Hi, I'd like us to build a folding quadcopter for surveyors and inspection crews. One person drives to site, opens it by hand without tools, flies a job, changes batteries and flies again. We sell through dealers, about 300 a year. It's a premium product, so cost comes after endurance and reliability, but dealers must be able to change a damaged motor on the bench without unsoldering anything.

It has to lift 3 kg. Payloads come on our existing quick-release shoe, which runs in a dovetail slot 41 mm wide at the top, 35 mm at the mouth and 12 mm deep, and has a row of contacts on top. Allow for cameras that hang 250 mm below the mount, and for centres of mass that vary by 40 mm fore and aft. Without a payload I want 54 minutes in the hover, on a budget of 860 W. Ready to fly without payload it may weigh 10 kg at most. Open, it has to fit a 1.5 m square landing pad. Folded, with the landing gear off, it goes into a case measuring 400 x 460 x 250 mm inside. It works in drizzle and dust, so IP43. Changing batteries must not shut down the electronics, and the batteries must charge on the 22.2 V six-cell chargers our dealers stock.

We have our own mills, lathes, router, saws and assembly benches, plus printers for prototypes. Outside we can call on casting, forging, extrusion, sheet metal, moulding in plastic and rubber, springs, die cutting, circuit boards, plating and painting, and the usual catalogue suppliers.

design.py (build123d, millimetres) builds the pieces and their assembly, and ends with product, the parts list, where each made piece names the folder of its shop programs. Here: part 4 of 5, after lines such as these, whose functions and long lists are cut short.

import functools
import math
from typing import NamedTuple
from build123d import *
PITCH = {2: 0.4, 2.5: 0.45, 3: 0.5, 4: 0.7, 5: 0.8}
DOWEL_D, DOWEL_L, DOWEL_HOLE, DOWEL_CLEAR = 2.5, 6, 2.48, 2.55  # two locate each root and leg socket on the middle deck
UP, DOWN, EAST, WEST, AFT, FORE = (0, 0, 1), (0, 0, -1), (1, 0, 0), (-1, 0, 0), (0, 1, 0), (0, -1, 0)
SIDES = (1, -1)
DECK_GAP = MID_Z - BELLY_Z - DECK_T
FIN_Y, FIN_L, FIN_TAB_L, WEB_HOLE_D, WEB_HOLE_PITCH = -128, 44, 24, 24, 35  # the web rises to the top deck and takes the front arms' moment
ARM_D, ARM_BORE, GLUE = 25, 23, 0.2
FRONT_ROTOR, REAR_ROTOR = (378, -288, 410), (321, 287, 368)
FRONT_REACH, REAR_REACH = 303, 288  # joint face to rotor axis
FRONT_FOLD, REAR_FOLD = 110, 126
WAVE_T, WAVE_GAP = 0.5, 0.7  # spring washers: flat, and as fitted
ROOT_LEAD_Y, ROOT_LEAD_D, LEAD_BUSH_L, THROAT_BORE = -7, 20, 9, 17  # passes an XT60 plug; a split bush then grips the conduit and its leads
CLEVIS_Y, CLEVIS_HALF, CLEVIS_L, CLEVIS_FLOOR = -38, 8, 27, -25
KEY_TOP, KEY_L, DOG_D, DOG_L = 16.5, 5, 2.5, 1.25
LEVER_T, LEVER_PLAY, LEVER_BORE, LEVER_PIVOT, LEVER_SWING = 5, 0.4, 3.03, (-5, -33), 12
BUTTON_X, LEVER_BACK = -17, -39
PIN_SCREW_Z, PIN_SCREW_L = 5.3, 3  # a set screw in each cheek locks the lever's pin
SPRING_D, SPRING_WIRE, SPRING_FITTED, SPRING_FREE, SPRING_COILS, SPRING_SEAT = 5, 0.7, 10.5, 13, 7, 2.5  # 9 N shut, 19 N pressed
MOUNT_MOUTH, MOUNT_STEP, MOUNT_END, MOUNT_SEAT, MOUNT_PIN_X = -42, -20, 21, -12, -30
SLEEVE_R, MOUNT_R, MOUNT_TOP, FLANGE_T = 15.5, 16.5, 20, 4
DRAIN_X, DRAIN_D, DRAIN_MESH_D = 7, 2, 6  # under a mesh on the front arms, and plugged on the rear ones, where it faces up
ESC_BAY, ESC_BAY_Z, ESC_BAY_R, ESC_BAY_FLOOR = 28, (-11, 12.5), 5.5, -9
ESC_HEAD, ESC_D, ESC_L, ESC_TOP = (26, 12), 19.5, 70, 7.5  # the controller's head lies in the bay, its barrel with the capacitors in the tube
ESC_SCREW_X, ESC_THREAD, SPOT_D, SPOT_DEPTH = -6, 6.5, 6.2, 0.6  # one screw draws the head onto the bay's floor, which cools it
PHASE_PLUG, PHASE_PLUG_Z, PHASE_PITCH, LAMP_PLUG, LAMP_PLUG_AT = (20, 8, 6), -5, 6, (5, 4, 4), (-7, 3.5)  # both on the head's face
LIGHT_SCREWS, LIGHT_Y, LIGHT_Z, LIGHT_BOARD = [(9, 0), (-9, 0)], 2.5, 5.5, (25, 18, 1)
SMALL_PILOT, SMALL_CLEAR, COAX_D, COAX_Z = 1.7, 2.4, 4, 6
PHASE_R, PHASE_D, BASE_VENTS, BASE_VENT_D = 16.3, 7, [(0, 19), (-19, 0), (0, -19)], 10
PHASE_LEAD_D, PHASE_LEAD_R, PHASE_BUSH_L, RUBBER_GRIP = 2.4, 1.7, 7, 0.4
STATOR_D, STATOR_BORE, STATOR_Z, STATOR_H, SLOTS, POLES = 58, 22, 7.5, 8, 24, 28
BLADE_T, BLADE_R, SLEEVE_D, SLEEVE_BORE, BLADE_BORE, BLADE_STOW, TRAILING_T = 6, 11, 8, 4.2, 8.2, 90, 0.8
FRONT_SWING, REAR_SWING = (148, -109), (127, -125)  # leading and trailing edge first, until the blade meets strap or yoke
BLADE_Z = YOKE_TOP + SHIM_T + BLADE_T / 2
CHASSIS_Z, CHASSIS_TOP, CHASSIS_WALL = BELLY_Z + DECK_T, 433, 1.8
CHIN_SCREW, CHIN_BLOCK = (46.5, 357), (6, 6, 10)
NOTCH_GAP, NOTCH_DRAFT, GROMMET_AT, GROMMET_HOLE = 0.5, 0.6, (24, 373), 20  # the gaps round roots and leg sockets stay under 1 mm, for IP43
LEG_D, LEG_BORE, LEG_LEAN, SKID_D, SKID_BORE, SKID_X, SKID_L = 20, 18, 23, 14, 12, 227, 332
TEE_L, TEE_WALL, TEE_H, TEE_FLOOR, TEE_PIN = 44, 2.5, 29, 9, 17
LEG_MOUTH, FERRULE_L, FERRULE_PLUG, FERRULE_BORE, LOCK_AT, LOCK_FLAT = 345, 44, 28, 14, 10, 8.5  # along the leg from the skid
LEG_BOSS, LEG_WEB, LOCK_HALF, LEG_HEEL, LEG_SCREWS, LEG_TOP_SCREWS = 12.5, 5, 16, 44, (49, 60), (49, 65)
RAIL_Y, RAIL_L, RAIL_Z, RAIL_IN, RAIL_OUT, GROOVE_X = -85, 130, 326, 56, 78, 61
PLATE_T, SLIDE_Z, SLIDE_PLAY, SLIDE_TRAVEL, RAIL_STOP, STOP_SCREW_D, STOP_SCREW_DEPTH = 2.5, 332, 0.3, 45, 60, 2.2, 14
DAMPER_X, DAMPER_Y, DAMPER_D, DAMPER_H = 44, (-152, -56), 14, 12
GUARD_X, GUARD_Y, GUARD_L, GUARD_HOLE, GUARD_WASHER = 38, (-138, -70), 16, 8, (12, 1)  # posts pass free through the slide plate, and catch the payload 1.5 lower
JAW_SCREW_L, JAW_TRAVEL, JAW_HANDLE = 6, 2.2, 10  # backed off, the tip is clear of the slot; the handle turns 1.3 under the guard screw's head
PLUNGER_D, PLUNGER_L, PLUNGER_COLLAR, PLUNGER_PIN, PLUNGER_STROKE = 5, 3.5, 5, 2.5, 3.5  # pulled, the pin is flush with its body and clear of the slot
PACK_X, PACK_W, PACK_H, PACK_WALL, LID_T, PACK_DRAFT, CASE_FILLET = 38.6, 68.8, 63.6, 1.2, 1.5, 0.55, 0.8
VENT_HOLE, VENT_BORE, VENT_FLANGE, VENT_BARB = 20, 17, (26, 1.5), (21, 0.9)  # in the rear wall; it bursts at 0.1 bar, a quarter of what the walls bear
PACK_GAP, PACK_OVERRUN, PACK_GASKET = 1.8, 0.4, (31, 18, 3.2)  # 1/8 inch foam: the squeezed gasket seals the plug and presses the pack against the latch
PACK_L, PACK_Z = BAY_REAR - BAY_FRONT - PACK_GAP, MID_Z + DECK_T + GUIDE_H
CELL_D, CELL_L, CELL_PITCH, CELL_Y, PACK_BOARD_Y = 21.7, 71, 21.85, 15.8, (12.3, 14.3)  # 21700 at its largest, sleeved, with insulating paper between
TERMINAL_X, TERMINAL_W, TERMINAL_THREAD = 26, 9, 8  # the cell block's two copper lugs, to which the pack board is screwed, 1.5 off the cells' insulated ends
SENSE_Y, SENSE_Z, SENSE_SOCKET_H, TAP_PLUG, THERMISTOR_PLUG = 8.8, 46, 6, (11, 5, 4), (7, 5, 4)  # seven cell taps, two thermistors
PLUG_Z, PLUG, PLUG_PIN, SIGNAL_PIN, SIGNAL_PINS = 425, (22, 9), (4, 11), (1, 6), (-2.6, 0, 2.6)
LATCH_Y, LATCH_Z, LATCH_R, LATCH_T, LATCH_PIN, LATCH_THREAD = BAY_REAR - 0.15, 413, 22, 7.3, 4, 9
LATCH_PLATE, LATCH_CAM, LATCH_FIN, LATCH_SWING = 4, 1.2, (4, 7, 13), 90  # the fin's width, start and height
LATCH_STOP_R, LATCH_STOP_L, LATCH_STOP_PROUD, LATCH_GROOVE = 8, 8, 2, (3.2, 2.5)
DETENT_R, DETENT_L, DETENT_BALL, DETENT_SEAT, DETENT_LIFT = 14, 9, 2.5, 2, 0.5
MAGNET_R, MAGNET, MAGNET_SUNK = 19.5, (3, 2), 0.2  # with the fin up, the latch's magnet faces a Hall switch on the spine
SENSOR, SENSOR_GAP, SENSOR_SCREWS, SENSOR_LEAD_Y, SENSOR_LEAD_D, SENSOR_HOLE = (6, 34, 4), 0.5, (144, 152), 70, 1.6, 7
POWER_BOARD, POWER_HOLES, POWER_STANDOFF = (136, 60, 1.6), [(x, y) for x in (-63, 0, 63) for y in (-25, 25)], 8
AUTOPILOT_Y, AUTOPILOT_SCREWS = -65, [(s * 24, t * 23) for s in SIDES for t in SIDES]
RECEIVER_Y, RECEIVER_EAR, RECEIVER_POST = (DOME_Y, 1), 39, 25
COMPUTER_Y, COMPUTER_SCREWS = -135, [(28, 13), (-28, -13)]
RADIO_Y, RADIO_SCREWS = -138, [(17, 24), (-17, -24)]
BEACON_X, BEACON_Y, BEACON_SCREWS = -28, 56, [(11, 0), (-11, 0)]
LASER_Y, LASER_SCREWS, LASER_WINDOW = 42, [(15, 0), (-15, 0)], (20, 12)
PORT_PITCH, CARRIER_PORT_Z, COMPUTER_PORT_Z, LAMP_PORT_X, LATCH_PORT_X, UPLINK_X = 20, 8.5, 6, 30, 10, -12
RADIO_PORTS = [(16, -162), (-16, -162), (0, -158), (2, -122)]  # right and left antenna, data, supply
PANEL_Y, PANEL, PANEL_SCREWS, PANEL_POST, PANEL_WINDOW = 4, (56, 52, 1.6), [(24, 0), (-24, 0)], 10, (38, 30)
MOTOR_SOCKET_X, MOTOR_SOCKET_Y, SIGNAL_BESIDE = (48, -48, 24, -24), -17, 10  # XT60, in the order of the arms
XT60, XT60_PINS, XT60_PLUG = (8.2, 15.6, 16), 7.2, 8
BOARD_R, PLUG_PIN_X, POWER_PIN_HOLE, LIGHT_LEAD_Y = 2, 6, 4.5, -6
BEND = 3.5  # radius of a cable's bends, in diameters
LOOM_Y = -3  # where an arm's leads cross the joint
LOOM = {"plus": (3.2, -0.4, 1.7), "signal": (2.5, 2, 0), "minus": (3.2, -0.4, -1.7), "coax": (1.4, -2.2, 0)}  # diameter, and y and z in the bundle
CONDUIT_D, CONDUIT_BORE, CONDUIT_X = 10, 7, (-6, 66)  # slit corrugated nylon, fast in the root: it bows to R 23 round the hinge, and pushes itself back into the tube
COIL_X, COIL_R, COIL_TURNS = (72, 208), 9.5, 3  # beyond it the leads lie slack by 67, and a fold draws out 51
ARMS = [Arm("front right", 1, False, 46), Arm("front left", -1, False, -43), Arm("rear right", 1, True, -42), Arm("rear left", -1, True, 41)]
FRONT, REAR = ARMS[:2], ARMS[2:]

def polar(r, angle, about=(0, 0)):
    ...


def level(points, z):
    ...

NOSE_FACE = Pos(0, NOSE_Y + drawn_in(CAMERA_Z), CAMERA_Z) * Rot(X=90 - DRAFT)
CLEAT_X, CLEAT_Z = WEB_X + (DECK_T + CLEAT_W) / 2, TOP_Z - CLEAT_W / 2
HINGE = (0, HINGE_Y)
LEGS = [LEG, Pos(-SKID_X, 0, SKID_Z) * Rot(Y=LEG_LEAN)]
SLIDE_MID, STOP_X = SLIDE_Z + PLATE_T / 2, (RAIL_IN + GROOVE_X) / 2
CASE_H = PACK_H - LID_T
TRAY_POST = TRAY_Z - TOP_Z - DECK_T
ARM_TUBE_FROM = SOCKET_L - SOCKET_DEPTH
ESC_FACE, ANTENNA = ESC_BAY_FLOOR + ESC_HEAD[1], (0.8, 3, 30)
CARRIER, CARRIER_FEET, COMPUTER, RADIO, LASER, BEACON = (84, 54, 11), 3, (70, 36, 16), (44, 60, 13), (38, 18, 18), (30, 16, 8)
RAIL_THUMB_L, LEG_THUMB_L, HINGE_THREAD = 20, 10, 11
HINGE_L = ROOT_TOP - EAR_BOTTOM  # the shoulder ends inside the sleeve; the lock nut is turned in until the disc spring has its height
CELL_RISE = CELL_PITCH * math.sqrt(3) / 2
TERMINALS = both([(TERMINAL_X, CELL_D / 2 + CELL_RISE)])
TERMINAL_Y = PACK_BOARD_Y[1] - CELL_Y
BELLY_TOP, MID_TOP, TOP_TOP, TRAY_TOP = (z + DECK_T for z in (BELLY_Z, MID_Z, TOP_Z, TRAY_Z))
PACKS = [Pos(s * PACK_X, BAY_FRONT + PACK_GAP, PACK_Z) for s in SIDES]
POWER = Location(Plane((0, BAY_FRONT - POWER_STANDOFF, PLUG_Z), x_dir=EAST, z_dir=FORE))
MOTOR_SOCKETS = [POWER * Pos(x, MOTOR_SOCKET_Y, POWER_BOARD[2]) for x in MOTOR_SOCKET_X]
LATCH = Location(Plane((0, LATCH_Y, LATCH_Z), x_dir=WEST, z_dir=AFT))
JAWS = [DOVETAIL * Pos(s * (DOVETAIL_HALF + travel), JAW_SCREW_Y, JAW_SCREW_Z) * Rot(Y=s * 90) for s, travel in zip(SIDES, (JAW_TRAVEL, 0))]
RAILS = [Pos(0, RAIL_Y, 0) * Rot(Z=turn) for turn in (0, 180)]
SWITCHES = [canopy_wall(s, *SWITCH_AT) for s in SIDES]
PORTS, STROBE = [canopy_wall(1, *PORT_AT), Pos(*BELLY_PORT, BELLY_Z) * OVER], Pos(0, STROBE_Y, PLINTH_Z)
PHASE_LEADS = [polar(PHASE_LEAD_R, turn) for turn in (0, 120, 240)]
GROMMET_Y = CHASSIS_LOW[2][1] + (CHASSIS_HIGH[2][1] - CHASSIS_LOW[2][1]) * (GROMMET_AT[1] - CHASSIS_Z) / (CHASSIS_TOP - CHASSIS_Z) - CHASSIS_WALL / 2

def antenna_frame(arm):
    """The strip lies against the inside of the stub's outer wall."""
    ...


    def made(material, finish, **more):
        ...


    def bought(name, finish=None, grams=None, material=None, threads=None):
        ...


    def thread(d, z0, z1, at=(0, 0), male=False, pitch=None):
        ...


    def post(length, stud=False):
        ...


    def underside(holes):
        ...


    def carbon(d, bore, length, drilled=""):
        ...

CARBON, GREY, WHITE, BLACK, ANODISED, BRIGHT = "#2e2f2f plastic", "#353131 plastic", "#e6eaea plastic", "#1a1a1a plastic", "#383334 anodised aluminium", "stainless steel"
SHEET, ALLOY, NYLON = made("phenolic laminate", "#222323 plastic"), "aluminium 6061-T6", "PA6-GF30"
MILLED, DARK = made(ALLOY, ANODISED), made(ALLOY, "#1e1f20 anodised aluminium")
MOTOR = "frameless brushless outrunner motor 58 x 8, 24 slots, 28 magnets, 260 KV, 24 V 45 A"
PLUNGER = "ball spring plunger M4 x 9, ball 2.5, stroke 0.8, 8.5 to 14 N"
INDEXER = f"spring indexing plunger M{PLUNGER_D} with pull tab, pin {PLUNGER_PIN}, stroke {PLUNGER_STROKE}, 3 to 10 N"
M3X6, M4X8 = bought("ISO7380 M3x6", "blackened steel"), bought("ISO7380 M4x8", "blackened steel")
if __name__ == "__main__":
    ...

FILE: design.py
    pieces = {
        **dict.fromkeys(["Belly deck", "Middle deck", "Top deck", "Avionics tray", "Side web", "Guide strip", "Keeper strip", "Slide plate", "Hanging plate"], SHEET),
        **dict.fromkeys(["Front right root", "Front left root", "Rear right root", "Rear left root", "Right arm socket", "Left arm socket", "Motor mount", "Leg socket", "Leg ferrule", "Bay spine", "Fin cleat"], MILLED),
        **dict.fromkeys(["Motor base", "Motor bell", "Propeller yoke", "Propeller strap", "Dovetail"], DARK),
        **dict.fromkeys(["Latch lever", "Battery latch"], made(ALLOY, "#f08a0c anodised aluminium")),
        **dict.fromkeys(["Motor shaft", "Bearing spacer", "Blade sleeve", "Hinge sleeve"], made("stainless steel 303", BRIGHT)),
        **dict.fromkeys(["Canopy", "Top cover", "Camera bezel"], made("ASA", WHITE)),
        **dict.fromkeys(["Tip housing", "Antenna stub"], made("ASA", GREY)),
        **dict.fromkeys(["Chassis", "Skid tee"], made(NYLON, GREY)),
        **dict.fromkeys(["Clockwise blade", "Anticlockwise blade"], made(NYLON, "#3a3b3b plastic")),
        **dict.fromkeys(["Battery case", "Battery lid"], made("PC-ABS V0", BLACK)),
        **dict.fromkeys(["Power board", "Payload board", "Light board"], made("FR4", "green")),
        "Light lens": made("PC", "#d5d9dc plastic"),
        **dict.fromkeys(["Skid cap", "Panel bung"], made("rubber EPDM", "#343535 rubber")),
        "Cover gasket": made("foam", "#d8dcdc foam"),
        "Pack gasket": made("foam", "#1a1a1a foam"),
        "Payload rail": made("acetal (POM)", "#2c2a2a plastic"),
        "Bulkhead": made("aluminium 5052-H32", "aluminium"),
        "Latch spring": made("stainless steel 304", BRIGHT),
    }
    pieces = {name: {"folder": name.lower().replace(" ", "_"), **piece} for name, piece in pieces.items()}
    pieces |= {
        **dict.fromkeys(["Standoff screw", "Receiver screw", "Tray unit screw", "Computer screw", "Belly unit screw", "Panel screw", "Bulkhead screw", "Board screw", "Shaft screw", "Isolator screw", "Chin screw"], M3X6),
        **dict.fromkeys(["Cleat screw", "Guard screw"], bought("ISO7380 M3x8", "blackened steel")),
        **dict.fromkeys(["Cleat bolt", "Fan screw"], bought("ISO7380 M3x16", "blackened steel")),
        **dict.fromkeys(["Root dowel", "Leg dowel"], bought(f"ISO2338 {DOWEL_D}x{DOWEL_L}", BRIGHT)),
        **dict.fromkeys(["Leg key", "Tee pin"], bought("ISO2338 3x24", "blackened steel")),
        "Ferrule pin": bought("ISO2338 3x20", "blackened steel"), "Latch stop pin": bought(f"ISO2338 3x{LATCH_STOP_L}", BRIGHT), "Cleat nut": bought("ISO10511 M3"), "Fan nut": bought("ISO4032 M3"),
        **dict.fromkeys(["Spine screw", "Root screw", "Middle deck screw", "Leg socket screw"], M4X8),
        **dict.fromkeys(["Light screw", "Blanking screw"], bought("TAPPING 2.2x6.5", "blackened steel")),
        **dict.fromkeys(["Bearing outer ring", "Bearing inner ring"], bought("BEARING 696")),
        "Chassis screw": bought("TAPPING 2.9x9.5", "blackened steel"), "Camera screw": bought("TAPPING 2.2x9.5"), "Cover screw": bought("ISO7380 M3x12", BRIGHT), "Insert screw": bought("ISO7380 M3x10", BRIGHT),
        "Latch button": bought("ISO7380 M2.5x8", BRIGHT), "Mount screw": bought("ISO7380 M3x4", "blackened steel"), "Tip screw": bought("ISO7380 M2.5x16", "blackened steel"),
        "Motor screw": bought("ISO4762 M3x8", "blackened steel"), "Yoke screw": bought("ISO4762 M3x10", "blackened steel"), "Blade screw": bought("ISO7380 M4x16", BRIGHT),
        "Rail screw": bought("ISO4762 M3x30", "blackened steel"), "Dovetail screw": bought("ISO7380 M3x10", "blackened steel"), "Hinge nut": bought("ISO7040 M5", "blackened steel"),
        "Insert": bought("INSERT M3x4"), "Clinch nut": bought("CLINCH M3"), "Clinch standoff": bought(f"STANDOFF M3x{POWER_STANDOFF}"),
        "Shaft washer": bought("heavy washer DIN 7349, 3.2 x 9 x 1", BRIGHT, material="stainless steel 304"), "Rail washer": bought("ISO7089 M3", "blackened steel"),
        "Latch washer": bought("wave spring washer 4.3 x 8 x 0.3, 1.1 high free, 30 N at 0.7", BRIGHT, material="stainless spring steel 301"),
        "Latch magnet": bought(f"MAGNET {MAGNET[0]}x{MAGNET[1]}"), "Sensor screw": bought("ISO7380 M2.5x8", "blackened steel"), "Terminal screw": bought("ISO7380 M4x8", BRIGHT),
        "Controller screw": bought("ISO7380 M3x10", "blackened steel"), "Stop screw": bought("ISO4026 M4x5", BRIGHT), "Stub screw": bought("TAPPING 2.2x9.5", "blackened steel"),
        "Wave washer": bought("light wave spring washer 8.4 x 14 x 0.25, 1.15 high free, 25 N at 0.5", BRIGHT, material="stainless spring steel 301"),
        "Bearing spring": bought("bearing preload wave washer 12 x 14.8 x 0.2, 1.3 high free, 25 N at 0.5", BRIGHT, material="stainless spring steel 301"),
        "Hinge spring": bought("disc spring 15 x 5.2 x 0.7, 1.25 high free, 800 N at 0.85", BRIGHT, material="stainless spring steel 301"),
        "Pin screw": bought(f"ISO4026 M2.5x{PIN_SCREW_L}", BRIGHT), "Catch pin": bought("ISO2338 3x20", BRIGHT), "Lever pin": bought("ISO2338 3x16", BRIGHT), "Rail stop screw": bought("TAPPING 2.2x9.5", "blackened steel"),
        "Standoff": post(DECK_GAP), "Stud standoff": post(DECK_GAP, True), "Tray standoff": post(TRAY_POST, True), "Receiver post": post(RECEIVER_POST), "Panel post": post(PANEL_POST),
        "Guard post": post(GUARD_L), "Guard washer": bought("mudguard washer 3.2 x 12 x 1", "blackened steel", material="mild steel S235"),
        "Chin block": bought("threaded assembly block 6 x 6 x 10, M3 crosswise", "aluminium", material=ALLOY,
                             threads=[thread(3, 0, 5), thread(3, 0, 0) | {end: [0, s * CHIN_BLOCK[1] / 2, CHIN_SCREW[1] - CHASSIS_Z] for end, s in (("from", -1), ("to", 1))}]),
        "Tube screw": bought("dog-point set screw ISO 4028 M4 x 5", "blackened steel", material="steel C45", threads=[thread(4, 0, DOG_L - KEY_L, male=True)]),
        "Latch detent": bought(PLUNGER, BRIGHT, material="stainless steel 304", threads=[thread(4, 0, -DETENT_L, male=True)]), "Detent ball": bought(PLUNGER, BRIGHT, material="stainless steel 420"),
        "Hinge screw": bought("low-head shoulder screw 6 x 35, M5, A2-70", BRIGHT, material="stainless steel 304", threads=[thread(5, -HINGE_L, -HINGE_L - HINGE_THREAD, male=True)]),
        "Latch screw": bought("low-head shoulder screw 4 x 8, M3", BRIGHT, material="stainless steel 304", threads=[thread(3, -LATCH_T - WAVE_GAP, -LATCH_T - WAVE_GAP - 7, male=True)]),
        "Hinge bush": bought("flanged bronze bush 6 x 8 x 8", "bronze", material="phosphor bronze"),
        "Lead bush": bought(f"split rubber insert for a {ROOT_LEAD_D} mm hole and a {CONDUIT_D} mm corrugated conduit", "black rubber", material="rubber EPDM"),
        "Sensor bush": bought(f"split rubber sealing insert for a {SENSOR_HOLE} mm hole, one lead", "black rubber", material="rubber EPDM"),
        "Outlet cap": bought("rubber dust cap, XT30 size", "black rubber", material="rubber EPDM"),
        "Pack vent": bought(f"snap-in pressure relief vent for a {VENT_HOLE} mm hole, watertight breathing membrane that bursts outward at 0.1 bar", "black rubber", material="rubber EPDM"),
        "Phase bush": bought("rubber sealing insert for a 7 mm hole, three leads", "black rubber", material="rubber EPDM"),
        "Throat bush": bought("nylon cable bush 17 x 20 x 6 with rounded mouths", BLACK, material="PA6"),
        "Blade shim": bought("PTFE washer 8.2 x 18 x 0.5", WHITE, material="PTFE"),
        "Leg thumb screw": bought(f"thumb screw M5 x {LEG_THUMB_L}, plastic knob, locking patch", BLACK, 5, threads=[thread(5, 0, -LEG_THUMB_L, male=True)]),
        "Rail thumb screw": bought(f"thumb screw M4 x {RAIL_THUMB_L}, plastic knob, locking patch", BLACK, 5, threads=[thread(4, 0, -RAIL_THUMB_L, male=True)]),
        "Dovetail stop": bought("flange-head screw M4 x 8", BRIGHT, material="stainless steel 304", threads=[thread(4, 0, -8, male=True)]),
        "Dovetail lever": bought(f"clamping lever M4 x {JAW_SCREW_L}, brass tip, locking patch", "#b01820 paint", 4, threads=[thread(4, 0, -JAW_SCREW_L, male=True)]),
        "Dovetail plunger": bought(INDEXER, "#b01820 paint", 2), "Plunger body": bought(INDEXER, "blackened steel", 1.5, threads=[thread(PLUNGER_D, 0, -PLUNGER_L, male=True)]),
        "Isolator": bought("rubber bobbin isolator 14 x 12, M3 female both ends", "black rubber", 4, threads=[thread(3, 0, 4.5), thread(3, DAMPER_H, DAMPER_H - 4.5)]),
        "Grommet": bought(f"rubber membrane grommet for a {GROMMET_HOLE} mm hole, slit for its leads", "black rubber", material="rubber EPDM"),
        "Blanking plug": bought("rubber blanking plug 4 mm", "black rubber", material="rubber EPDM"),
        "Drain plug": bought("rubber blanking plug 2 mm", "black rubber", material="rubber EPDM"),
        "Drain mesh": bought(f"self-adhesive stainless mesh {DRAIN_MESH_D} mm, openings 0.75", "blackened steel", material="stainless steel 304"),
        "Front arm tube": carbon(ARM_D, ARM_BORE, FRONT_REACH + MOUNT_SEAT - ARM_TUBE_FROM, ", cross-drilled"),
        "Rear arm tube": carbon(ARM_D, ARM_BORE, REAR_REACH + MOUNT_SEAT - ARM_TUBE_FROM, ", cross-drilled"),
        "Leg tube": carbon(LEG_D, LEG_BORE, LEG_MOUTH - TEE_FLOOR, ", cross-drilled"), "Skid tube": carbon(SKID_D, SKID_BORE, SKID_L),
        "Stator": bought(MOTOR, "copper", 105),
        "Magnet ring": bought(MOTOR, "steel", 42),
        "Speed controller": bought("sensorless in-tube speed controller 50 V 50 A with 660 uF 63 V of its own, potted in aluminium, IP67, CAN, stop input, MR60 and 5 V lamp sockets", "aluminium", 38,
                                   threads=[thread(3, ESC_BAY_Z[0], ESC_BAY_Z[0] + ESC_THREAD, (ESC_SCREW_X, 0))]),
        "Phase plug": bought("MR60 three-pole cable plug, 60 A", "#d9b216 plastic", 4), "Lamp plug": bought("latching cable plug, 2 ways, 1 A", WHITE, 0.1),
        "Tap plug": bought("latching cable plug, 7 ways, 1 A", WHITE, 0.2), "Thermistor plug": bought("latching cable plug, 4 ways, 1 A", WHITE, 0.1),
        "Latch sensor": bought("sealed Hall switch 5 V 0.02 W, flange mount, with lead and plug", BLACK, 3),
        "Antenna": bought("2.4 GHz strip dipole antenna", "green", 0.2),
        "Cell block": bought("lithium-ion cell block 6S4P 21700, 22.2 V 20 Ah, cells of 5 Ah and 25 A, with insulated ends, M4 copper terminals, seven cell taps and two thermistors", "#2f6db3 plastic", 1850,
                             threads=[thread(4, 0, 0) | {"from": [x, TERMINAL_Y, z], "to": [x, TERMINAL_Y + TERMINAL_THREAD, z]} for x, z in TERMINALS]),
        "Pack board": bought("battery management and protection board 6S 100 A with fuse, pre-charge, shunt, gauge, balancer, CAN and a sealed, floating socket", "green", 70),
        "Pack plug": bought("blind-mate battery plug 100 A with three signal contacts", "#d9b216 plastic", 9),
        "Motor socket": bought("XT60 board socket, 60 A", "#d9b216 plastic", 3), "Motor plug": bought("XT60 cable plug, 60 A", "#d9b216 plastic", 3),
        "Motor fuse": bought("blade fuse 40 A, 58 V, in its board holder", "#e08a1c plastic", 4),
        "Flight controller": bought("flight controller with three inertial units on its carrier, two supply inputs, two CAN buses, 5 V 3 W", "#2458a6 plastic", 75, threads=underside(AUTOPILOT_SCREWS)),
        "Satellite receiver": bought("RTK satellite receiver with compass, 5 V 1 W", BLACK, 48),
        "Identification beacon": bought("remote identification module 5 V 0.3 W", BLACK, 8, threads=underside(BEACON_SCREWS)),
        "Computer": bought("companion computer in a finned case, 5 V 5 W", "aluminium", 55, threads=underside(COMPUTER_SCREWS)),
        "Radio": bought("2.4 GHz data and video radio, 12 V 4 W", "aluminium", 50, threads=underside(RADIO_SCREWS)),
        "Fan": bought("axial fan 40 x 40 x 10, 12 V 1.2 W, IP55", BLACK, 14),
        "Air filter": bought("self-adhesive stainless air filter 39 mm, slots 0.9", "blackened steel", material="stainless steel 304"),
        "Laser altimeter": bought("laser altimeter 5 V 0.5 W", BLACK, 9, threads=underside(LASER_SCREWS)),
        "Nose camera": bought("camera module 5 V 1 W with lens", "#121413 plastic", 14),
        "Power button": bought("sealed push button 12 mm, 24 V 1 A", "#55585c plastic", 5, threads=[thread(12, 0, -10, male=True, pitch=0.75)]),
        "Motor stop button": bought("sealed latching push button 12 mm, 24 V 1 A, closes when pressed, with a 4k7 end-of-line resistor", "#55585c plastic", 5, threads=[thread(12, 0, -10, male=True, pitch=0.75)]),
        "Button nut": bought("panel nut M12 x 0.75", BRIGHT, 1, threads=[thread(12, 0, 2, pitch=0.75)]),
        "Coaxial port": bought("SMA bulkhead socket with cap", BRIGHT, 3, threads=[thread(6.35, 0, -8, male=True, pitch=0.706)]),
        "Port nut": bought("panel nut 1/4-36", BRIGHT, 0.5, threads=[thread(6.35, 0, 2, pitch=0.706)]),
        "Strobe": bought("LED strobe 5 V 1 W with self-adhesive sealing flange", WHITE, 7),
        "Status lamp": bought("panel LED indicator 3 mm, 5 V", WHITE, 0.5),
        "Payload contacts": bought("wiping spring contact block, 16 ways, 3 A, stroke 1.8", BLACK, 3),
    }

    def names(piece, *numbers):
        return [f"{piece}-{n}" for n in numbers]

    def first(piece, count):
        return names(piece, *range(1, count + 1))

    def own(k, piece, each=1):
        """The copies of a piece on the k-th arm, leg or pack."""
        return names(piece, *range(k * each + 1, (k + 1) * each + 1))

    def point(place, *offset):
        return [round(v, 3) for v in (place * Pos(*offset or (0, 0, 0))).position]

    def way(place, *direction):
        return [round(v, 5) for v in (Location(place.position).inverse() * place * Pos(*direction)).position.normalized()]

    def put(copies, direction=UP, travel=30):
        return {"put": [copies] if isinstance(copies, str) else copies, "from": list(direction), "travel": travel}

    def group(name, steps, direction=UP, travel=100):
        return [{"group": name, "steps": steps}, put(f"@{name}", direction, travel)]

    def root_name(k):
        return f"{ARMS[k].name.capitalize()} root-1"

    def socket_name(k):
        return f"{'Right' if ARMS[k].hand > 0 else 'Left'} arm socket-{k // 2 + 1}"

    def tube_name(k):
        return f"{'Rear' if ARMS[k].rear else 'Front'} arm tube-{k % 2 + 1}"

    def blade_names(k):
        return own(k // 2, "Anticlockwise blade" if ARMS[k].spin > 0 else "Clockwise blade", 2)

    def stowed(k):
        """Latch pressed, yoke across the arm, both blades swung along it: a front pair over the tube, a rear pair away from the leg."""
        arm = ARMS[k]
        return {f"{arm.name} latch": LEVER_SWING, f"{arm.name} rotor": arm.heading - 90 * arm.flip - arm.blade_angle, f"{arm.name} blade 1": -BLADE_STOW, f"{arm.name} blade 2": BLADE_STOW}

    bodies, joins, joints, stops, springs, drives = {"fuselage": ["Belly deck-1"]}, [], [], [], [], []
    fit_roots, hang_arms, fit_propellers = [], [], []

    for k, arm in enumerate(ARMS):
        n, name, root, socket, blades = k + 1, arm.name, root_name(k), socket_name(k), blade_names(k)
        outer, inner, bushes, shims = own(k, "Bearing outer ring", 2), own(k, "Bearing inner ring", 2), own(k, "Hinge bush", 2), own(k, "Blade shim", 4)
        tip_fitting = names("Blanking plug", k - 1) if arm.rear else names("Antenna stub", n) + names("Antenna", n)
        tip_screws = own(k % 2, "Blanking screw" if arm.rear else "Stub screw", 2)
        stop_screws, drain = own(k, "Stop screw", 2), f"Drain plug-{k - 1}" if arm.rear else f"Drain mesh-{n}"
        bodies[f"{name} arm"] = [socket, tube_name(k), *bushes, *outer, *tip_fitting, *own(k, "Mount screw", 2), *own(k, "Tip screw", 3), *own(k, "Light screw", 2), *tip_screws, *own(k, "Motor screw", 4),
                                 *stop_screws, drain, *(f"{piece}-{n}" for piece in ("Catch pin", "Throat bush", "Tube screw", "Motor mount", "Speed controller", "Tip housing", "Light board", "Light lens",
                                                                                           "Controller screw", "Phase plug", "Lamp plug", "Motor base", "Bearing spring", "Phase bush", "Stator"))]
        bodies[f"{name} latch"] = [f"Latch lever-{n}", f"Latch button-{n}"]
        bodies[f"{name} rotor"] = [*inner, *shims, *(c for piece in ("Yoke screw", "Blade sleeve", "Wave washer", "Blade screw") for c in own(k, piece, 2)),
                                   *(f"{piece}-{n}" for piece in ("Bearing spacer", "Motor bell", "Magnet ring", "Motor shaft", "Shaft washer", "Shaft screw", "Propeller yoke", "Propeller strap"))]
        joins += [[tube_name(k), socket, "glue"], [tube_name(k), f"Motor mount-{n}", "glue"],
                  [f"Stator-{n}", f"Motor base-{n}", "glue"], [f"Magnet ring-{n}", f"Motor bell-{n}", "glue"], [f"Motor shaft-{n}", f"Motor bell-{n}", "press"],
                  [f"Motor socket-{n}", "Power board-1", "solder"], [f"Motor fuse-{n}", "Power board-1", "solder"], [f"Catch pin-{n}", socket, "press"],
                  [f"Lead bush-{n}", root, "press"], [f"Throat bush-{n}", socket, "glue"], [f"Phase bush-{n}", f"Motor base-{n}", "press"], [f"Lever pin-{n}", root, "press"],
                  *([bush, socket, "press"] for bush in bushes), *([pin, root, "press"] for pin in own(k, "Root dowel", 2)), [drain, f"Motor mount-{n}", "press" if arm.rear else "glue"],
                  [outer[0], f"Motor base-{n}", "glue"], [outer[1], f"Motor base-{n}", "press"],
                  *([[tip_fitting[0], f"Tip housing-{n}", "press"]] if arm.rear else [[*tip_fitting, "glue"], [tip_fitting[0], f"Tip housing-{n}", "glue"]])]
        plugged = [("Motor plug", "Motor socket"), ("Phase plug", "Speed controller"), ("Lamp plug", "Speed controller")]
        joins += [[f"{plug}-{n}", f"{mate}-{n}", "press"] for plug, mate in plugged]  # held by their contacts, and pulled out by hand
        locked = [(f"Shaft screw-{n}", f"Motor shaft-{n}"), *((c, socket) for c in (*stop_screws, f"Tube screw-{n}")), (f"Latch button-{n}", f"Latch lever-{n}"), *((c, f"Motor base-{n}") for c in own(k, "Motor screw", 4)),
                  *((c, f"Motor bell-{n}") for c in own(k, "Yoke screw", 2)), *((c, f"Propeller yoke-{n}") for c in own(k, "Blade screw", 2))]
        joins += [[*screwed, "glue"] for screwed in locked]  # medium thread-locker, which a key undoes, as on the frame's other screws in metal
        fold, up = REAR_FOLD if arm.rear else FRONT_FOLD, way(arm.motor, 0, 0, arm.flip)
        joints += [{"name": f"{name} fold", "type": "hinge", "on": "fuselage", "moves": f"{name} arm", "at": point(arm.at(*HINGE)), "axis": way(arm.root, 0, 0, arm.hand), "range": [0, fold],
                    "holds_by": [f"Latch lever-{n}", f"Catch pin-{n}"], "after": stowed(k) if arm.rear else {**stowed(k), **stowed(k + 2), f"{ARMS[k + 2].name} fold": REAR_FOLD}},
                   {"name": f"{name} latch", "type": "hinge", "on": "fuselage", "moves": f"{name} latch", "at": point(arm.at(*LEVER_PIVOT)), "axis": way(arm.root, 0, 0, -arm.hand), "range": [0, LEVER_SWING]},
                   {"name": f"{name} rotor", "type": "hinge", "on": f"{name} arm", "moves": f"{name} rotor", "at": point(arm.motor), "axis": up}]
        for b, pivot in enumerate(arm.pivots):
            bodies[f"{name} blade {b + 1}"] = [blades[b]]
            joints.append({"name": f"{name} blade {b + 1}", "type": "hinge", "on": f"{name} rotor", "moves": f"{name} blade {b + 1}", "at": point(pivot, 0, 0, BLADE_Z), "axis": up,
                           "range": sorted(arm.spin * end for end in (REAR_SWING if arm.rear else FRONT_SWING)), "holds_by": [shims[2 * b + 1], blades[b]]})
        stops += [{"joint": f"{name} fold", "at": 0, "between": [stop_screws[0], root]}, {"joint": f"{name} fold", "at": fold, "between": [socket, root]},
                  *({"joint": f"{name} latch", "at": at, "between": [f"Latch lever-{n}", root]} for at in (0, LEVER_SWING))]
        springs.append({"copy": f"Latch spring-{n}", "from": ["fuselage", point(arm.at(BUTTON_X, CLEVIS_FLOOR + SPRING_SEAT))], "to": [f"{name} latch", point(arm.at(BUTTON_X, LEVER_PIVOT[1]))]})
        drives.append({"joint": f"{name} rotor", "by": [f"Stator-{n}", f"Magnet ring-{n}"], "rated": 0.9, "peak": 1.6, "speed": 4600 * 6, "brake": False})

        out, side, top, bottom = way(arm.root, 1, 0, 0), way(arm.root, 0, -arm.hand, 0), way(arm.root, 0, 0, 1), way(arm.root, 0, 0, -1)
        back, over, under = way(arm.root, -1, 0, 0), way(arm.motor, 0, 0, 1), way(arm.motor, 0, 0, -1)
        motor = [put(f"Motor base-{n}"), put(f"Phase bush-{n}", over), put([outer[1], inner[1]], over), put(f"Stator-{n}", over),
                 *group(f"{name} bell", [put(f"Motor bell-{n}"), put(f"Motor shaft-{n}", over), put(f"Magnet ring-{n}", under)], over, 40),
                 put(f"Bearing spacer-{n}", under), put(f"Bearing spring-{n}", under), put([outer[0], inner[0]], under), put(f"Shaft washer-{n}", under), put(f"Shaft screw-{n}", under)]
        fit_roots += [*group(f"{name} root", [put(root), put(own(k, "Root dowel", 2), bottom, 10)], top, 30), put(own(k, "Middle deck screw", 3), bottom)]
        fitting = [put(tip_fitting, under)] if arm.rear else group(f"{name} antenna", [put(tip_fitting[0]), put(tip_fitting[1], over, 60)], under, 30)
        hang_arms += [put(f"Lead bush-{n}", out), *group(f"{name} arm", [
            put(socket), put(bushes[0], top), put(bushes[1], bottom), put(f"Catch pin-{n}", bottom), put(stop_screws, back, 10), put(f"Throat bush-{n}", out, 50),
            put(tube_name(k), out, 50), put(f"Tube screw-{n}", over, 10), put(f"Motor mount-{n}", out, 50), put(drain, under, 10),
            *(put(screw, way(arm.tip, 0, s, 0)) for screw, s in zip(own(k, "Mount screw", 2), SIDES)),
            put(f"Speed controller-{n}", out, ESC_L + 30), put(f"Controller screw-{n}", under, 15),
            {"group": f"{name} motor", "steps": motor}, {"put": [f"@{name} motor"], "path": [[round(5 * v, 4) for v in over], [round(70 * v, 4) for v in out]]},
            put(own(k, "Motor screw", 4), under), put([f"Phase plug-{n}", f"Lamp plug-{n}"], out, 30),
            *group(f"{name} tip", [put(f"Tip housing-{n}"), *fitting, put(tip_screws, back), put(f"Light board-{n}", out), put(own(k, "Light screw", 2), out)], out, 30),
            put(f"Light lens-{n}", out), put(own(k, "Tip screw", 3), out)], out, 40),
            put(f"Hinge screw-{n}", UP, 50), *(put(f"Hinge {piece}-{n}", DOWN) for piece in ("sleeve", "spring", "nut")),
            put(f"Latch spring-{n}", side), put(f"Latch lever-{n}", way(arm.root, 5, -6 * arm.hand, 0), 25), put(f"Lever pin-{n}", top), put([f"Latch button-{n}", *own(k, "Pin screw", 2)], side, 12)]
        fit_propellers += [put(f"Propeller yoke-{n}", over), put(own(k, "Yoke screw", 2), over), put(own(k, "Blade sleeve", 2), over), put(shims[::2], over), put(blades, over), put(shims[1::2], over),
                           put(own(k, "Wave washer", 2), over), put(f"Propeller strap-{n}", over), put(own(k, "Blade screw", 2), over)]

    fit_leg_sockets, fit_legs, load_packs = [], [], []
    for k, (s, name) in enumerate(zip(SIDES, ("right", "left"))):
        n, caps, down = k + 1, own(k, "Skid cap", 2), way(LEGS[k], 0, 0, -1)
        bodies[f"{name} leg"] = [*(f"{piece}-{n}" for piece in ("Leg ferrule", "Ferrule pin", "Leg tube", "Skid tee", "Tee pin", "Skid tube")), *caps]
        bodies[f"{name} leg screw"] = [f"Leg thumb screw-{n}"]
        bodies[f"{name} rail screw"] = [f"Rail thumb screw-{n}"]
        bodies[f"{name} pack"] = [f"{piece}-{n}" for piece in ("Battery case", "Battery lid", "Cell block", "Pack board", "Tap plug", "Thermistor plug", "Pack vent")] + own(k, "Terminal screw", 2)
        joins += [[f"Leg ferrule-{n}", f"Leg tube-{n}", "glue"], [f"Leg tube-{n}", f"Skid tee-{n}", "glue"], [f"Skid tube-{n}", f"Skid tee-{n}", "glue"], *([c, f"Skid tube-{n}", "press"] for c in caps),
                  [f"Ferrule pin-{n}", f"Leg ferrule-{n}", "glue"], [f"Tee pin-{n}", f"Skid tee-{n}", "glue"], *([pin, f"Leg socket-{n}", "press"] for pin in (f"Leg key-{n}", *own(k, "Leg dowel", 2))),
                  [f"Cell block-{n}", f"Battery case-{n}", "glue"], [f"Pack board-{n}", f"Battery case-{n}", "glue"], [f"Pack gasket-{n}", "Bulkhead-1", "glue"], [f"Fin cleat-{n}", f"Side web-{n}", "glue"],
                  [f"Pack plug-{n}", "Power board-1", "solder"], [f"Keeper strip-{n}", "Avionics tray-1", "glue"], [f"Grommet-{n}", "Chassis-1", "snap"], [f"Status lamp-{n}", "Top cover-1", "glue"]]
        joins += [[f"Battery lid-{n}", f"Battery case-{n}", "glue"], [f"Pack vent-{n}", f"Battery case-{n}", "snap"], [f"Outlet cap-{n}", "Panel bung-1", "press"],
                  *([f"{plug}-{n}", f"Pack board-{n}", "press"] for plug in ("Tap plug", "Thermistor plug"))]
        joints += [{"name": f"{name} leg screw", "type": "screw", "on": "fuselage", "moves": f"{name} leg screw", "at": point(LEGS[k], 0, LOCK_HALF, LEG_MOUTH + LOCK_AT), "axis": AFT, "pitch": PITCH[5], "range": [0, 11 * 360], "comes_out": True},
                   {"name": f"{name} leg", "type": "slide", "on": "fuselage", "moves": f"{name} leg", "at": point(LEGS[k], 0, 0, LEG_MOUTH), "axis": down, "range": [0, FERRULE_L + 5], "comes_out": True, "lifted": True,
                    "after": {f"{name} leg screw": 1080}, "holds_by": [f"Leg thumb screw-{n}", f"Leg ferrule-{n}"]},
                   {"name": f"{name} rail screw", "type": "screw", "on": "fuselage", "moves": f"{name} rail screw", "at": point(RAILS[k], RAIL_OUT, 0, SLIDE_MID), "axis": (s, 0, 0), "pitch": PITCH[4], "range": [0, 26 * 360], "comes_out": True},
                   {"name": f"{name} pack", "type": "slide", "on": "fuselage", "moves": f"{name} pack", "at": point(PACKS[k]), "axis": AFT, "range": [-PACK_OVERRUN, PACK_L + 15], "comes_out": True,
                    "after": {"battery latch": -s * LATCH_SWING}, "holds_by": ["Battery latch-1", f"Battery case-{n}"]}]
        stops += [{"joint": f"{name} leg", "at": 0, "between": [f"Leg ferrule-{n}", f"Leg socket-{n}"]}, {"joint": f"{name} pack", "at": -PACK_OVERRUN, "between": [f"Battery lid-{n}", "Bulkhead-1"]},
                  {"joint": "battery latch", "at": -s * LATCH_SWING, "between": ["Battery latch-1", "Latch stop pin-1"]}]
        fit_leg_sockets += group(f"{name} leg socket", [put(f"Leg socket-{n}"), put(own(k, "Leg dowel", 2), UP, 10), put(f"Leg key-{n}", AFT)], DOWN, 50)
        fit_legs += [*group(f"{name} leg", [put(f"Skid tube-{n}"), put(f"Skid tee-{n}", AFT, 200), put(caps[0], AFT), put(caps[1], FORE), put(f"Leg tube-{n}", way(LEGS[k], 0, 0, 1)),
                                            put(f"Leg ferrule-{n}", way(LEGS[k], 0, 0, 1), 40), put([f"Ferrule pin-{n}", f"Tee pin-{n}"], FORE)], down, 60), put(f"Leg thumb screw-{n}", AFT, 15)]
        core = [put(f"Cell block-{n}"), put(f"Pack board-{n}", FORE), put(own(k, "Terminal screw", 2), FORE), put([f"Tap plug-{n}", f"Thermistor plug-{n}"])]  # wired and tested on the bench
        load_packs += group(f"{name} pack", [put(f"Battery case-{n}"), {"group": f"{name} core", "steps": core}, {"put": [f"@{name} core"], "path": [[0, 2, 0], [0, 0, 70]]},
                                             put(f"Battery lid-{n}"), put(f"Pack vent-{n}", AFT, 10)], AFT, PACK_L + 15)

    bodies["battery latch"], bodies["latch detent"] = ["Battery latch-1", "Latch magnet-1"], ["Detent ball-1"]
    bodies["dovetail lever"], bodies["dovetail plunger"] = ["Dovetail lever-1"], ["Dovetail plunger-1"]
    bodies["payload carriage"] = ["Slide plate-1", "Hanging plate-1", "Dovetail-1", "Dovetail stop-1", "Plunger body-1", "Payload contacts-1",
                                  *first("Isolator", 4), *first("Isolator screw", 8), *first("Dovetail screw", 4), *first("Guard post", 4), *first("Guard washer", 4), *first("Guard screw", 8)]
    joints += [{"name": "battery latch", "type": "hinge", "on": "fuselage", "moves": "battery latch", "at": point(LATCH), "axis": AFT, "range": [-LATCH_SWING, LATCH_SWING], "holds_by": ["Detent ball-1", "Battery latch-1"]},
               {"name": "latch detent", "type": "slide", "on": "fuselage", "moves": "latch detent", "at": point(LATCH, 0, DETENT_R, 0), "axis": FORE, "range": [0, DETENT_LIFT]},
               {"name": "payload balance", "type": "slide", "on": "fuselage", "moves": "payload carriage", "at": [0, RAIL_Y, SLIDE_MID], "axis": AFT, "range": [0, SLIDE_TRAVEL],
                "after": {"right rail screw": 360, "left rail screw": 360}, "holds_by": ["Rail thumb screw-1", "Slide plate-1"]},
               {"name": "dovetail lever", "type": "screw", "on": "payload carriage", "moves": "dovetail lever", "at": point(JAWS[0]), "axis": EAST, "pitch": PITCH[4], "range": [-3 * 360, 6 * 360], "comes_out": True},
               {"name": "dovetail plunger", "type": "slide", "on": "payload carriage", "moves": "dovetail plunger", "at": point(JAWS[1]), "axis": WEST, "range": [0, PLUNGER_STROKE]}]
    stops += [{"joint": "payload balance", "at": 0, "between": ["Slide plate-1", "Rail stop screw-2"]}, {"joint": "payload balance", "at": SLIDE_TRAVEL, "between": ["Slide plate-1", "Rail stop screw-1"]}]
    joins += [*([c, "Middle deck-1", "glue"] for c in first("Guide strip", 4)), *([c, "Bulkhead-1", "press"] for c in first("Clinch nut", 4) + first("Clinch standoff", 6)),
              ["Payload contacts-1", "Dovetail-1", "glue"], ["Panel bung-1", "Belly deck-1", "snap"], ["Strobe-1", "Top cover-1", "glue"], *([c, "Middle deck-1", "glue"] for c in first("Side web", 2))]
    joins += [[c, "Canopy-1" if k < 4 else "Top cover-1", "press"] for k, c in enumerate(first("Insert", 13))]  # knurled and set hot
    joins += [["Latch stop pin-1", "Bay spine-1", "press"], ["Air filter-1", "Belly deck-1", "glue"], *([c, "Avionics tray-1", "glue"] for c in names("Air filter", 2, 3))]
    joins += [[c, "Bay spine-1", "glue"] for c in ("Latch screw-1", "Latch detent-1")] + [["Plunger body-1", "Dovetail-1", "glue"]]  # thread-locker
    joins += [["Latch magnet-1", "Battery latch-1", "glue"], ["Sensor bush-1", "Avionics tray-1", "press"]]
    followers = [{"joint": "latch detent", "between": ["Detent ball-1", "Battery latch-1"], "toward": -1}]

    nose_in, nose_out = way(NOSE_FACE, 0, 0, -1), way(NOSE_FACE, 0, 0, 1)
    order = [
        put("Middle deck-1"), put(first("Guide strip", 4)), *group("spine", [put("Bay spine-1"), put("Latch stop pin-1", AFT, 10), put(["Latch detent-1", "Detent ball-1"], AFT, 15),
                                                                              put("Latch sensor-1"), put(first("Sensor screw", 2))]),
        put(first("Spine screw", 4), DOWN), put(first("Side web", 2), DOWN, 50),
        *(step for k, (side, inside) in enumerate(((EAST, WEST), (WEST, EAST))) for step in (put(f"Fin cleat-{k + 1}", side, 10), put(own(k, "Cleat bolt", 2), side), put(own(k, "Cleat nut", 2), inside, 10))),
        *fit_roots, put(first("Standoff", 4), DOWN), put(first("Standoff screw", 2) + first("Stud standoff", 2)),
        *group("bulkhead", [put("Bulkhead-1"), put(first("Clinch nut", 2), UP, 10), put(names("Clinch nut", 3, 4), DOWN, 10), put(first("Clinch standoff", 6), AFT, 15),
                            *group("power board", [put("Power board-1"), put(first("Pack plug", 2), AFT), put(first("Motor socket", 4) + first("Motor fuse", 4), FORE)], FORE, 40), put(first("Board screw", 6), FORE),
                            put(first("Pack gasket", 2), AFT, 15)]),
        put(first("Bulkhead screw", 2), DOWN), *group("chassis", [put("Chassis-1"), put(first("Grommet", 2), AFT, 10)], DOWN), *fit_leg_sockets, put(names("Leg socket screw", 5, 6, 7, 8)),
        *hang_arms, put(first("Motor plug", 2), FORE, 9), put(names("Motor plug", 3, 4), FORE, 16),  # belly and top are still open, and the leads are laid in plain view
        *group("belly deck", [put("Belly deck-1"), put(["Coaxial port-2", "Air filter-1"], DOWN), put("Port nut-2"),
                              put(["Radio-1", "Laser altimeter-1", "Fan-1", *first("Panel post", 2), *first("Chin block", 2)]), put([*first("Belly unit screw", 6), *first("Fan screw", 4), *first("Chin screw", 2)], DOWN),
                              put(first("Fan nut", 4)), put("Payload board-1"), put(first("Panel screw", 2))], DOWN, 60),
        put([*names("Root screw", 5, 6, 7, 8), *first("Leg socket screw", 4), *first("Chassis screw", 2)], DOWN), put(names("Chin screw", 3, 4), FORE),
        *group("top deck", [put("Top deck-1"), put("Computer-1"), put(first("Computer screw", 2), DOWN)]), put([*first("Root screw", 4), *first("Cleat screw", 4), *first("Tray standoff", 2)]),
        *group("tray", [put("Avionics tray-1"), put(first("Keeper strip", 2), DOWN),
                        put(["Flight controller-1", "Identification beacon-1", *names("Air filter", 2, 3), *first("Receiver post", 4), *names("Standoff", 5, 6, 7, 8)]),
                        put([*first("Tray unit screw", 6), *first("Receiver screw", 4), *names("Standoff screw", 3, 4, 5, 6)], DOWN)]),
        put([*names("Bulkhead screw", 3, 4), *names("Spine screw", 5, 6), *names("Stud standoff", 3, 4), "Sensor bush-1"]), put(first("Satellite receiver", 2)), put(names("Receiver screw", 5, 6, 7, 8)),
        *group("canopy", [put("Canopy-1"), put(first("Insert", 4)), put("Camera bezel-1", nose_out), put("Nose camera-1", nose_in), put(first("Camera screw", 2), nose_in),
                          *(put(c, way(place, 0, 0, d), 20) for c, place, d in (("Motor stop button-1", SWITCHES[0], 1), ("Button nut-1", SWITCHES[0], -1), ("Power button-1", SWITCHES[1], 1),
                                                                               ("Button nut-2", SWITCHES[1], -1), ("Coaxial port-1", PORTS[0], 1), ("Port nut-1", PORTS[0], -1)))]),
        put("Cover gasket-1"), *group("cover", [put("Top cover-1"), put([*names("Insert", *range(5, 14)), *first("Status lamp", 2), "Strobe-1"])]), put(first("Cover screw", 6) + first("Insert screw", 4)),
        *group("carriage", [put("Hanging plate-1"), put(first("Isolator", 4) + first("Guard post", 4)), put(names("Isolator screw", 5, 6, 7, 8) + names("Guard screw", 5, 6, 7, 8), DOWN),
                            *group("dovetail", [put("Dovetail-1"), put("Payload contacts-1"), put("Dovetail stop-1", FORE), put("Dovetail lever-1", EAST), put(["Plunger body-1", "Dovetail plunger-1"], WEST)], DOWN, 30),
                            put(first("Dovetail screw", 4)), put("Slide plate-1"), put(first("Guard washer", 4)), put(first("Isolator screw", 4) + first("Guard screw", 4)),
                            *(step for k, side in enumerate((EAST, WEST)) for step in group(f"rail {k + 1}", [put(f"Payload rail-{k + 1}"), put(own(k, "Rail stop screw", 2), DOWN)], side, 30))], DOWN, 40),
        put(first("Rail washer", 4), DOWN), put(first("Rail screw", 4), DOWN, 40), put("Rail thumb screw-1", EAST), put("Rail thumb screw-2", WEST),
        *group("bung", [put("Panel bung-1"), put(first("Outlet cap", 2), DOWN, 10)], DOWN, 10),  # over the dovetail's leads, once they are plugged in
        *fit_legs, *fit_propellers, *load_packs, *group("battery latch", [put("Battery latch-1"), put("Latch magnet-1", FORE, 10)], AFT, 30), put("Latch washer-1", AFT), put("Latch screw-1", AFT)]

    def each_rotor(turns):
        return {f"{arm.name} rotor": 360 * turns * arm.spin for arm in ARMS}

    def packed(k):
        arm = ARMS[k]
        return {**stowed(k), f"{arm.name} rotor": 360 * 12 * arm.spin + stowed(k)[f"{arm.name} rotor"]}

    show = [{"light": True, "move": {"right rail screw": 360, "left rail screw": 360, "dovetail plunger": PLUNGER_STROKE}, "seconds": 0.3}, {"move": {"payload balance": SLIDE_TRAVEL}, "seconds": 0.7},
            {"move": {"right rail screw": 0, "left rail screw": 0, "dovetail plunger": 0, "dovetail lever": -360}, "seconds": 0.3}, {"move": each_rotor(12), "seconds": 3.5, "steady": True},
            {"move": {joint: value for k in range(4) for joint, value in packed(k).items()}, "seconds": 1},
            {"move": {f"{arm.name} fold": REAR_FOLD for arm in REAR}, "seconds": 1}, {"move": {f"{arm.name} fold": FRONT_FOLD for arm in FRONT}, "seconds": 1}]

    def lead(d, finish, corners, body="fuselage", beyond=None, wound=()):
        """Straight runs with rounded corners; those in wound lie on a curve. From the corner numbered in beyond on, the cable lies in the body named there."""
        points, through = [Vector(*p) for p in corners], []
        for k, corner in enumerate(points):
            owner = beyond[1] if beyond and k >= beyond[0] else body
            arrive = (corner - points[k - 1] if k else points[1] - corner).normalized()
            leave = (points[k + 1] - corner).normalized() if k + 1 < len(points) else arrive
            half, spots = math.radians(arrive.get_angle(leave)) / 2, [(corner, (arrive + leave).normalized())]
            if half > 0.05 and corners[k] not in wound:
                reach, bulge = BEND * d * math.tan(half), BEND * d * (1 / math.cos(half) - 1)
                spots = [(corner - arrive * reach, arrive), (corner + (leave - arrive).normalized() * bulge, (arrive + leave).normalized()), (corner + leave * reach, leave)]
            through += [[owner, [round(v, 2) for v in p], [round(v, 4) for v in heading]] for p, heading in spots]
        return {"d": d, "finish": finish, "through": through}

    def from_board(port, *corners):
        """Out of a socket of the power board, square to it as far as the first corner's y."""
        x, y, z = point(POWER, *port, POWER_BOARD[2])
        return [(x, y, z), (x, corners[0], z), *corners[1:]]

    def autopilot_port(x, side):
        """The last run into a socket on the front (-1) or the rear (1) of the flight controller."""
        return [(x, AUTOPILOT_Y + side * (CARRIER[1] / 2 + out), TRAY_TOP + CARRIER_PORT_Z) for out in (14, 2)]

    def computer_port(x, side):
        return [(x, COMPUTER_Y + side * (COMPUTER[1] / 2 + out), TOP_TOP + COMPUTER_PORT_Z) for out in (18, 2)]

    def across_joint(arm, y=0, z=0):
        """The conduit's line, or that of a lead in it: from its end in the root's bush, through the socket's throat, to its end in the tube."""
        return [point(arm.at(x, across + y, z)) for x, across in ((CONDUIT_X[0], LOOM_Y), (ARM_TUBE_FROM, LOOM_Y), (CONDUIT_X[1], 0))]

    def along_arm(arm, name, finish, inside, ends, curved=()):
        """A lead from the fuselage through the root, past the hinge in its conduit, round the slack coil in the tube and on to the arm's tip."""
        (d, y, z), steps, coil = LOOM[name], round(8 * COIL_TURNS), []
        for t in (step / steps for step in range(steps + 1)):
            r = math.hypot(y, z) + (COIL_R - math.hypot(y, z)) * 4 * t * (1 - t)
            coil.append(point(arm.at(COIL_X[0] + math.acos(1 - 2 * t) / math.pi * (COIL_X[1] - COIL_X[0]), *polar(r, math.degrees(math.atan2(z, y)) + 360 * COIL_TURNS * t))))
        joint = [point(arm.at(-33, 4.5 + y, z)), point(arm.at(-16, LOOM_Y + y, z)), *across_joint(arm, y, z)]
        return lead(d, finish, [*inside, *joint, *coil, *ends], beyond=(len(inside) + 3, f"{arm.name} arm"), wound=[*coil, *curved])

    def loom(k):
        arm, x = ARMS[k], MOTOR_SOCKET_X[k]
        body, plug_y, low = f"{arm.name} arm", point(MOTOR_SOCKETS[k], 0, 0, XT60[2] + XT60_PLUG)[1], PLUG_Z + MOTOR_SOCKET_Y
        yield lead(CONDUIT_D, BLACK, across_joint(arm), beyond=(1, body))
        for name, finish, z in (("plus", RED, XT60_PINS / 2), ("signal", SHEATH, 0), ("minus", SHEATH, -XT60_PINS / 2)):
            start = [(x, plug_y, low + z)] if z else from_board((x - arm.hand * SIGNAL_BESIDE, MOTOR_SOCKET_Y), plug_y + 4)
            if arm.rear:
                inside = [(x, -112 - z, low + z), *level([(x, -112 - z), (x, GROMMET_Y + 10)], GROMMET_AT[1] - z), point(arm.at(-54, 4.5, z))]
            else:
                inside = [*[(x, plug_y - 6, low + z)] * bool(z), (arm.hand * CLEAT_X, FIN_Y, low + z), point(arm.at(-57, 4.5, z))]
            yield along_arm(arm, name, finish, start + inside, [point(arm.tip, ESC_FACE - ESC_L, LOOM[name][1] * arm.hand, LOOM[name][2])])
        for (u, v), s in zip(PHASE_LEADS, (0, 1, -1)):
            bow = [(19, 5 * s, PHASE_PLUG_Z), (19, 3 * s, 6), (PHASE_R + u, v, 14)] if s else [(PHASE_R + u, v, PHASE_PLUG_Z)]
            yield lead(PHASE_LEAD_D, SHEATH, [point(arm.tip, *p) for p in ((ESC_FACE + PHASE_PLUG[2], s * PHASE_PITCH, PHASE_PLUG_Z), *bow, (PHASE_R + u, v, MOUNT_TOP + STATOR_Z - 2 * (u > 0)))], body)
        for s, finish in zip(SIDES, (SHEATH, RED)):
            lamp_z, (socket_y, socket_z), beside = LIGHT_Y + LIGHT_LEAD_Y, LAMP_PLUG_AT, 0.55 * s
            loop = [(20.3, -12 + beside, lamp_z + beside), (5, -12 + beside, lamp_z), (5, -12 + beside, 9), (16, -12 + beside, 9), (16 + beside, socket_y + beside, socket_z)]  # 40 of slack, to hold the housing off
            yield lead(1, finish, [point(arm.tip, *p) for p in ((MOUNT_END + LIGHT_Z, 1.8 * s, lamp_z), (20.3, 1.8 * s, lamp_z + beside), *loop, (ESC_FACE + LAMP_PLUG[2], socket_y + beside, socket_z))], body)
        if not arm.rear:
            port, over = RADIO_PORTS[k], ESC_TOP + 1
            tip = [point(arm.tip, *p) for p in ((ESC_FACE - ESC_L - 4, -6 * arm.hand, over), (0, 0, over), (8, 3, over), (14, 8, 5), (18.5, 7.5, 0.5), (22, 3.8, -2.8), (24.8, 3.3, -7), (25.4, 4.4, -13), (26, 2.2, -18.3),
                                                (MOUNT_END + COAX_Z, 0, -25), (MOUNT_END + COAX_Z, 0, -32))]
            yield along_arm(arm, "coax", SHEATH, [(*port, RADIO_TOP), (*port, FRONT_ROTOR[2]), point(arm.at(-62, 4.5 + LOOM["coax"][1]))], [*tip, point(antenna_frame(arm), 0, 0, ANTENNA[2])], tip[2:-1])

    def sense_lead(pack, body, socket, d, reach):
        """From its plug over the pack board's edge, and along the groove between two cells."""
        x, y, z = socket.position
        high, low = CASE_H - 2.6, LID_T + CELL_D / 2 + 2 * CELL_RISE + math.sqrt((CELL_D + d) ** 2 - CELL_PITCH ** 2) / 2
        return lead(d, SHEATH, [point(pack, x, *p) for p in ((y, z + TAP_PLUG[2]), (y, high), (CELL_Y + 10, high), (CELL_Y + 30, low), (CELL_Y + reach, low))], body)
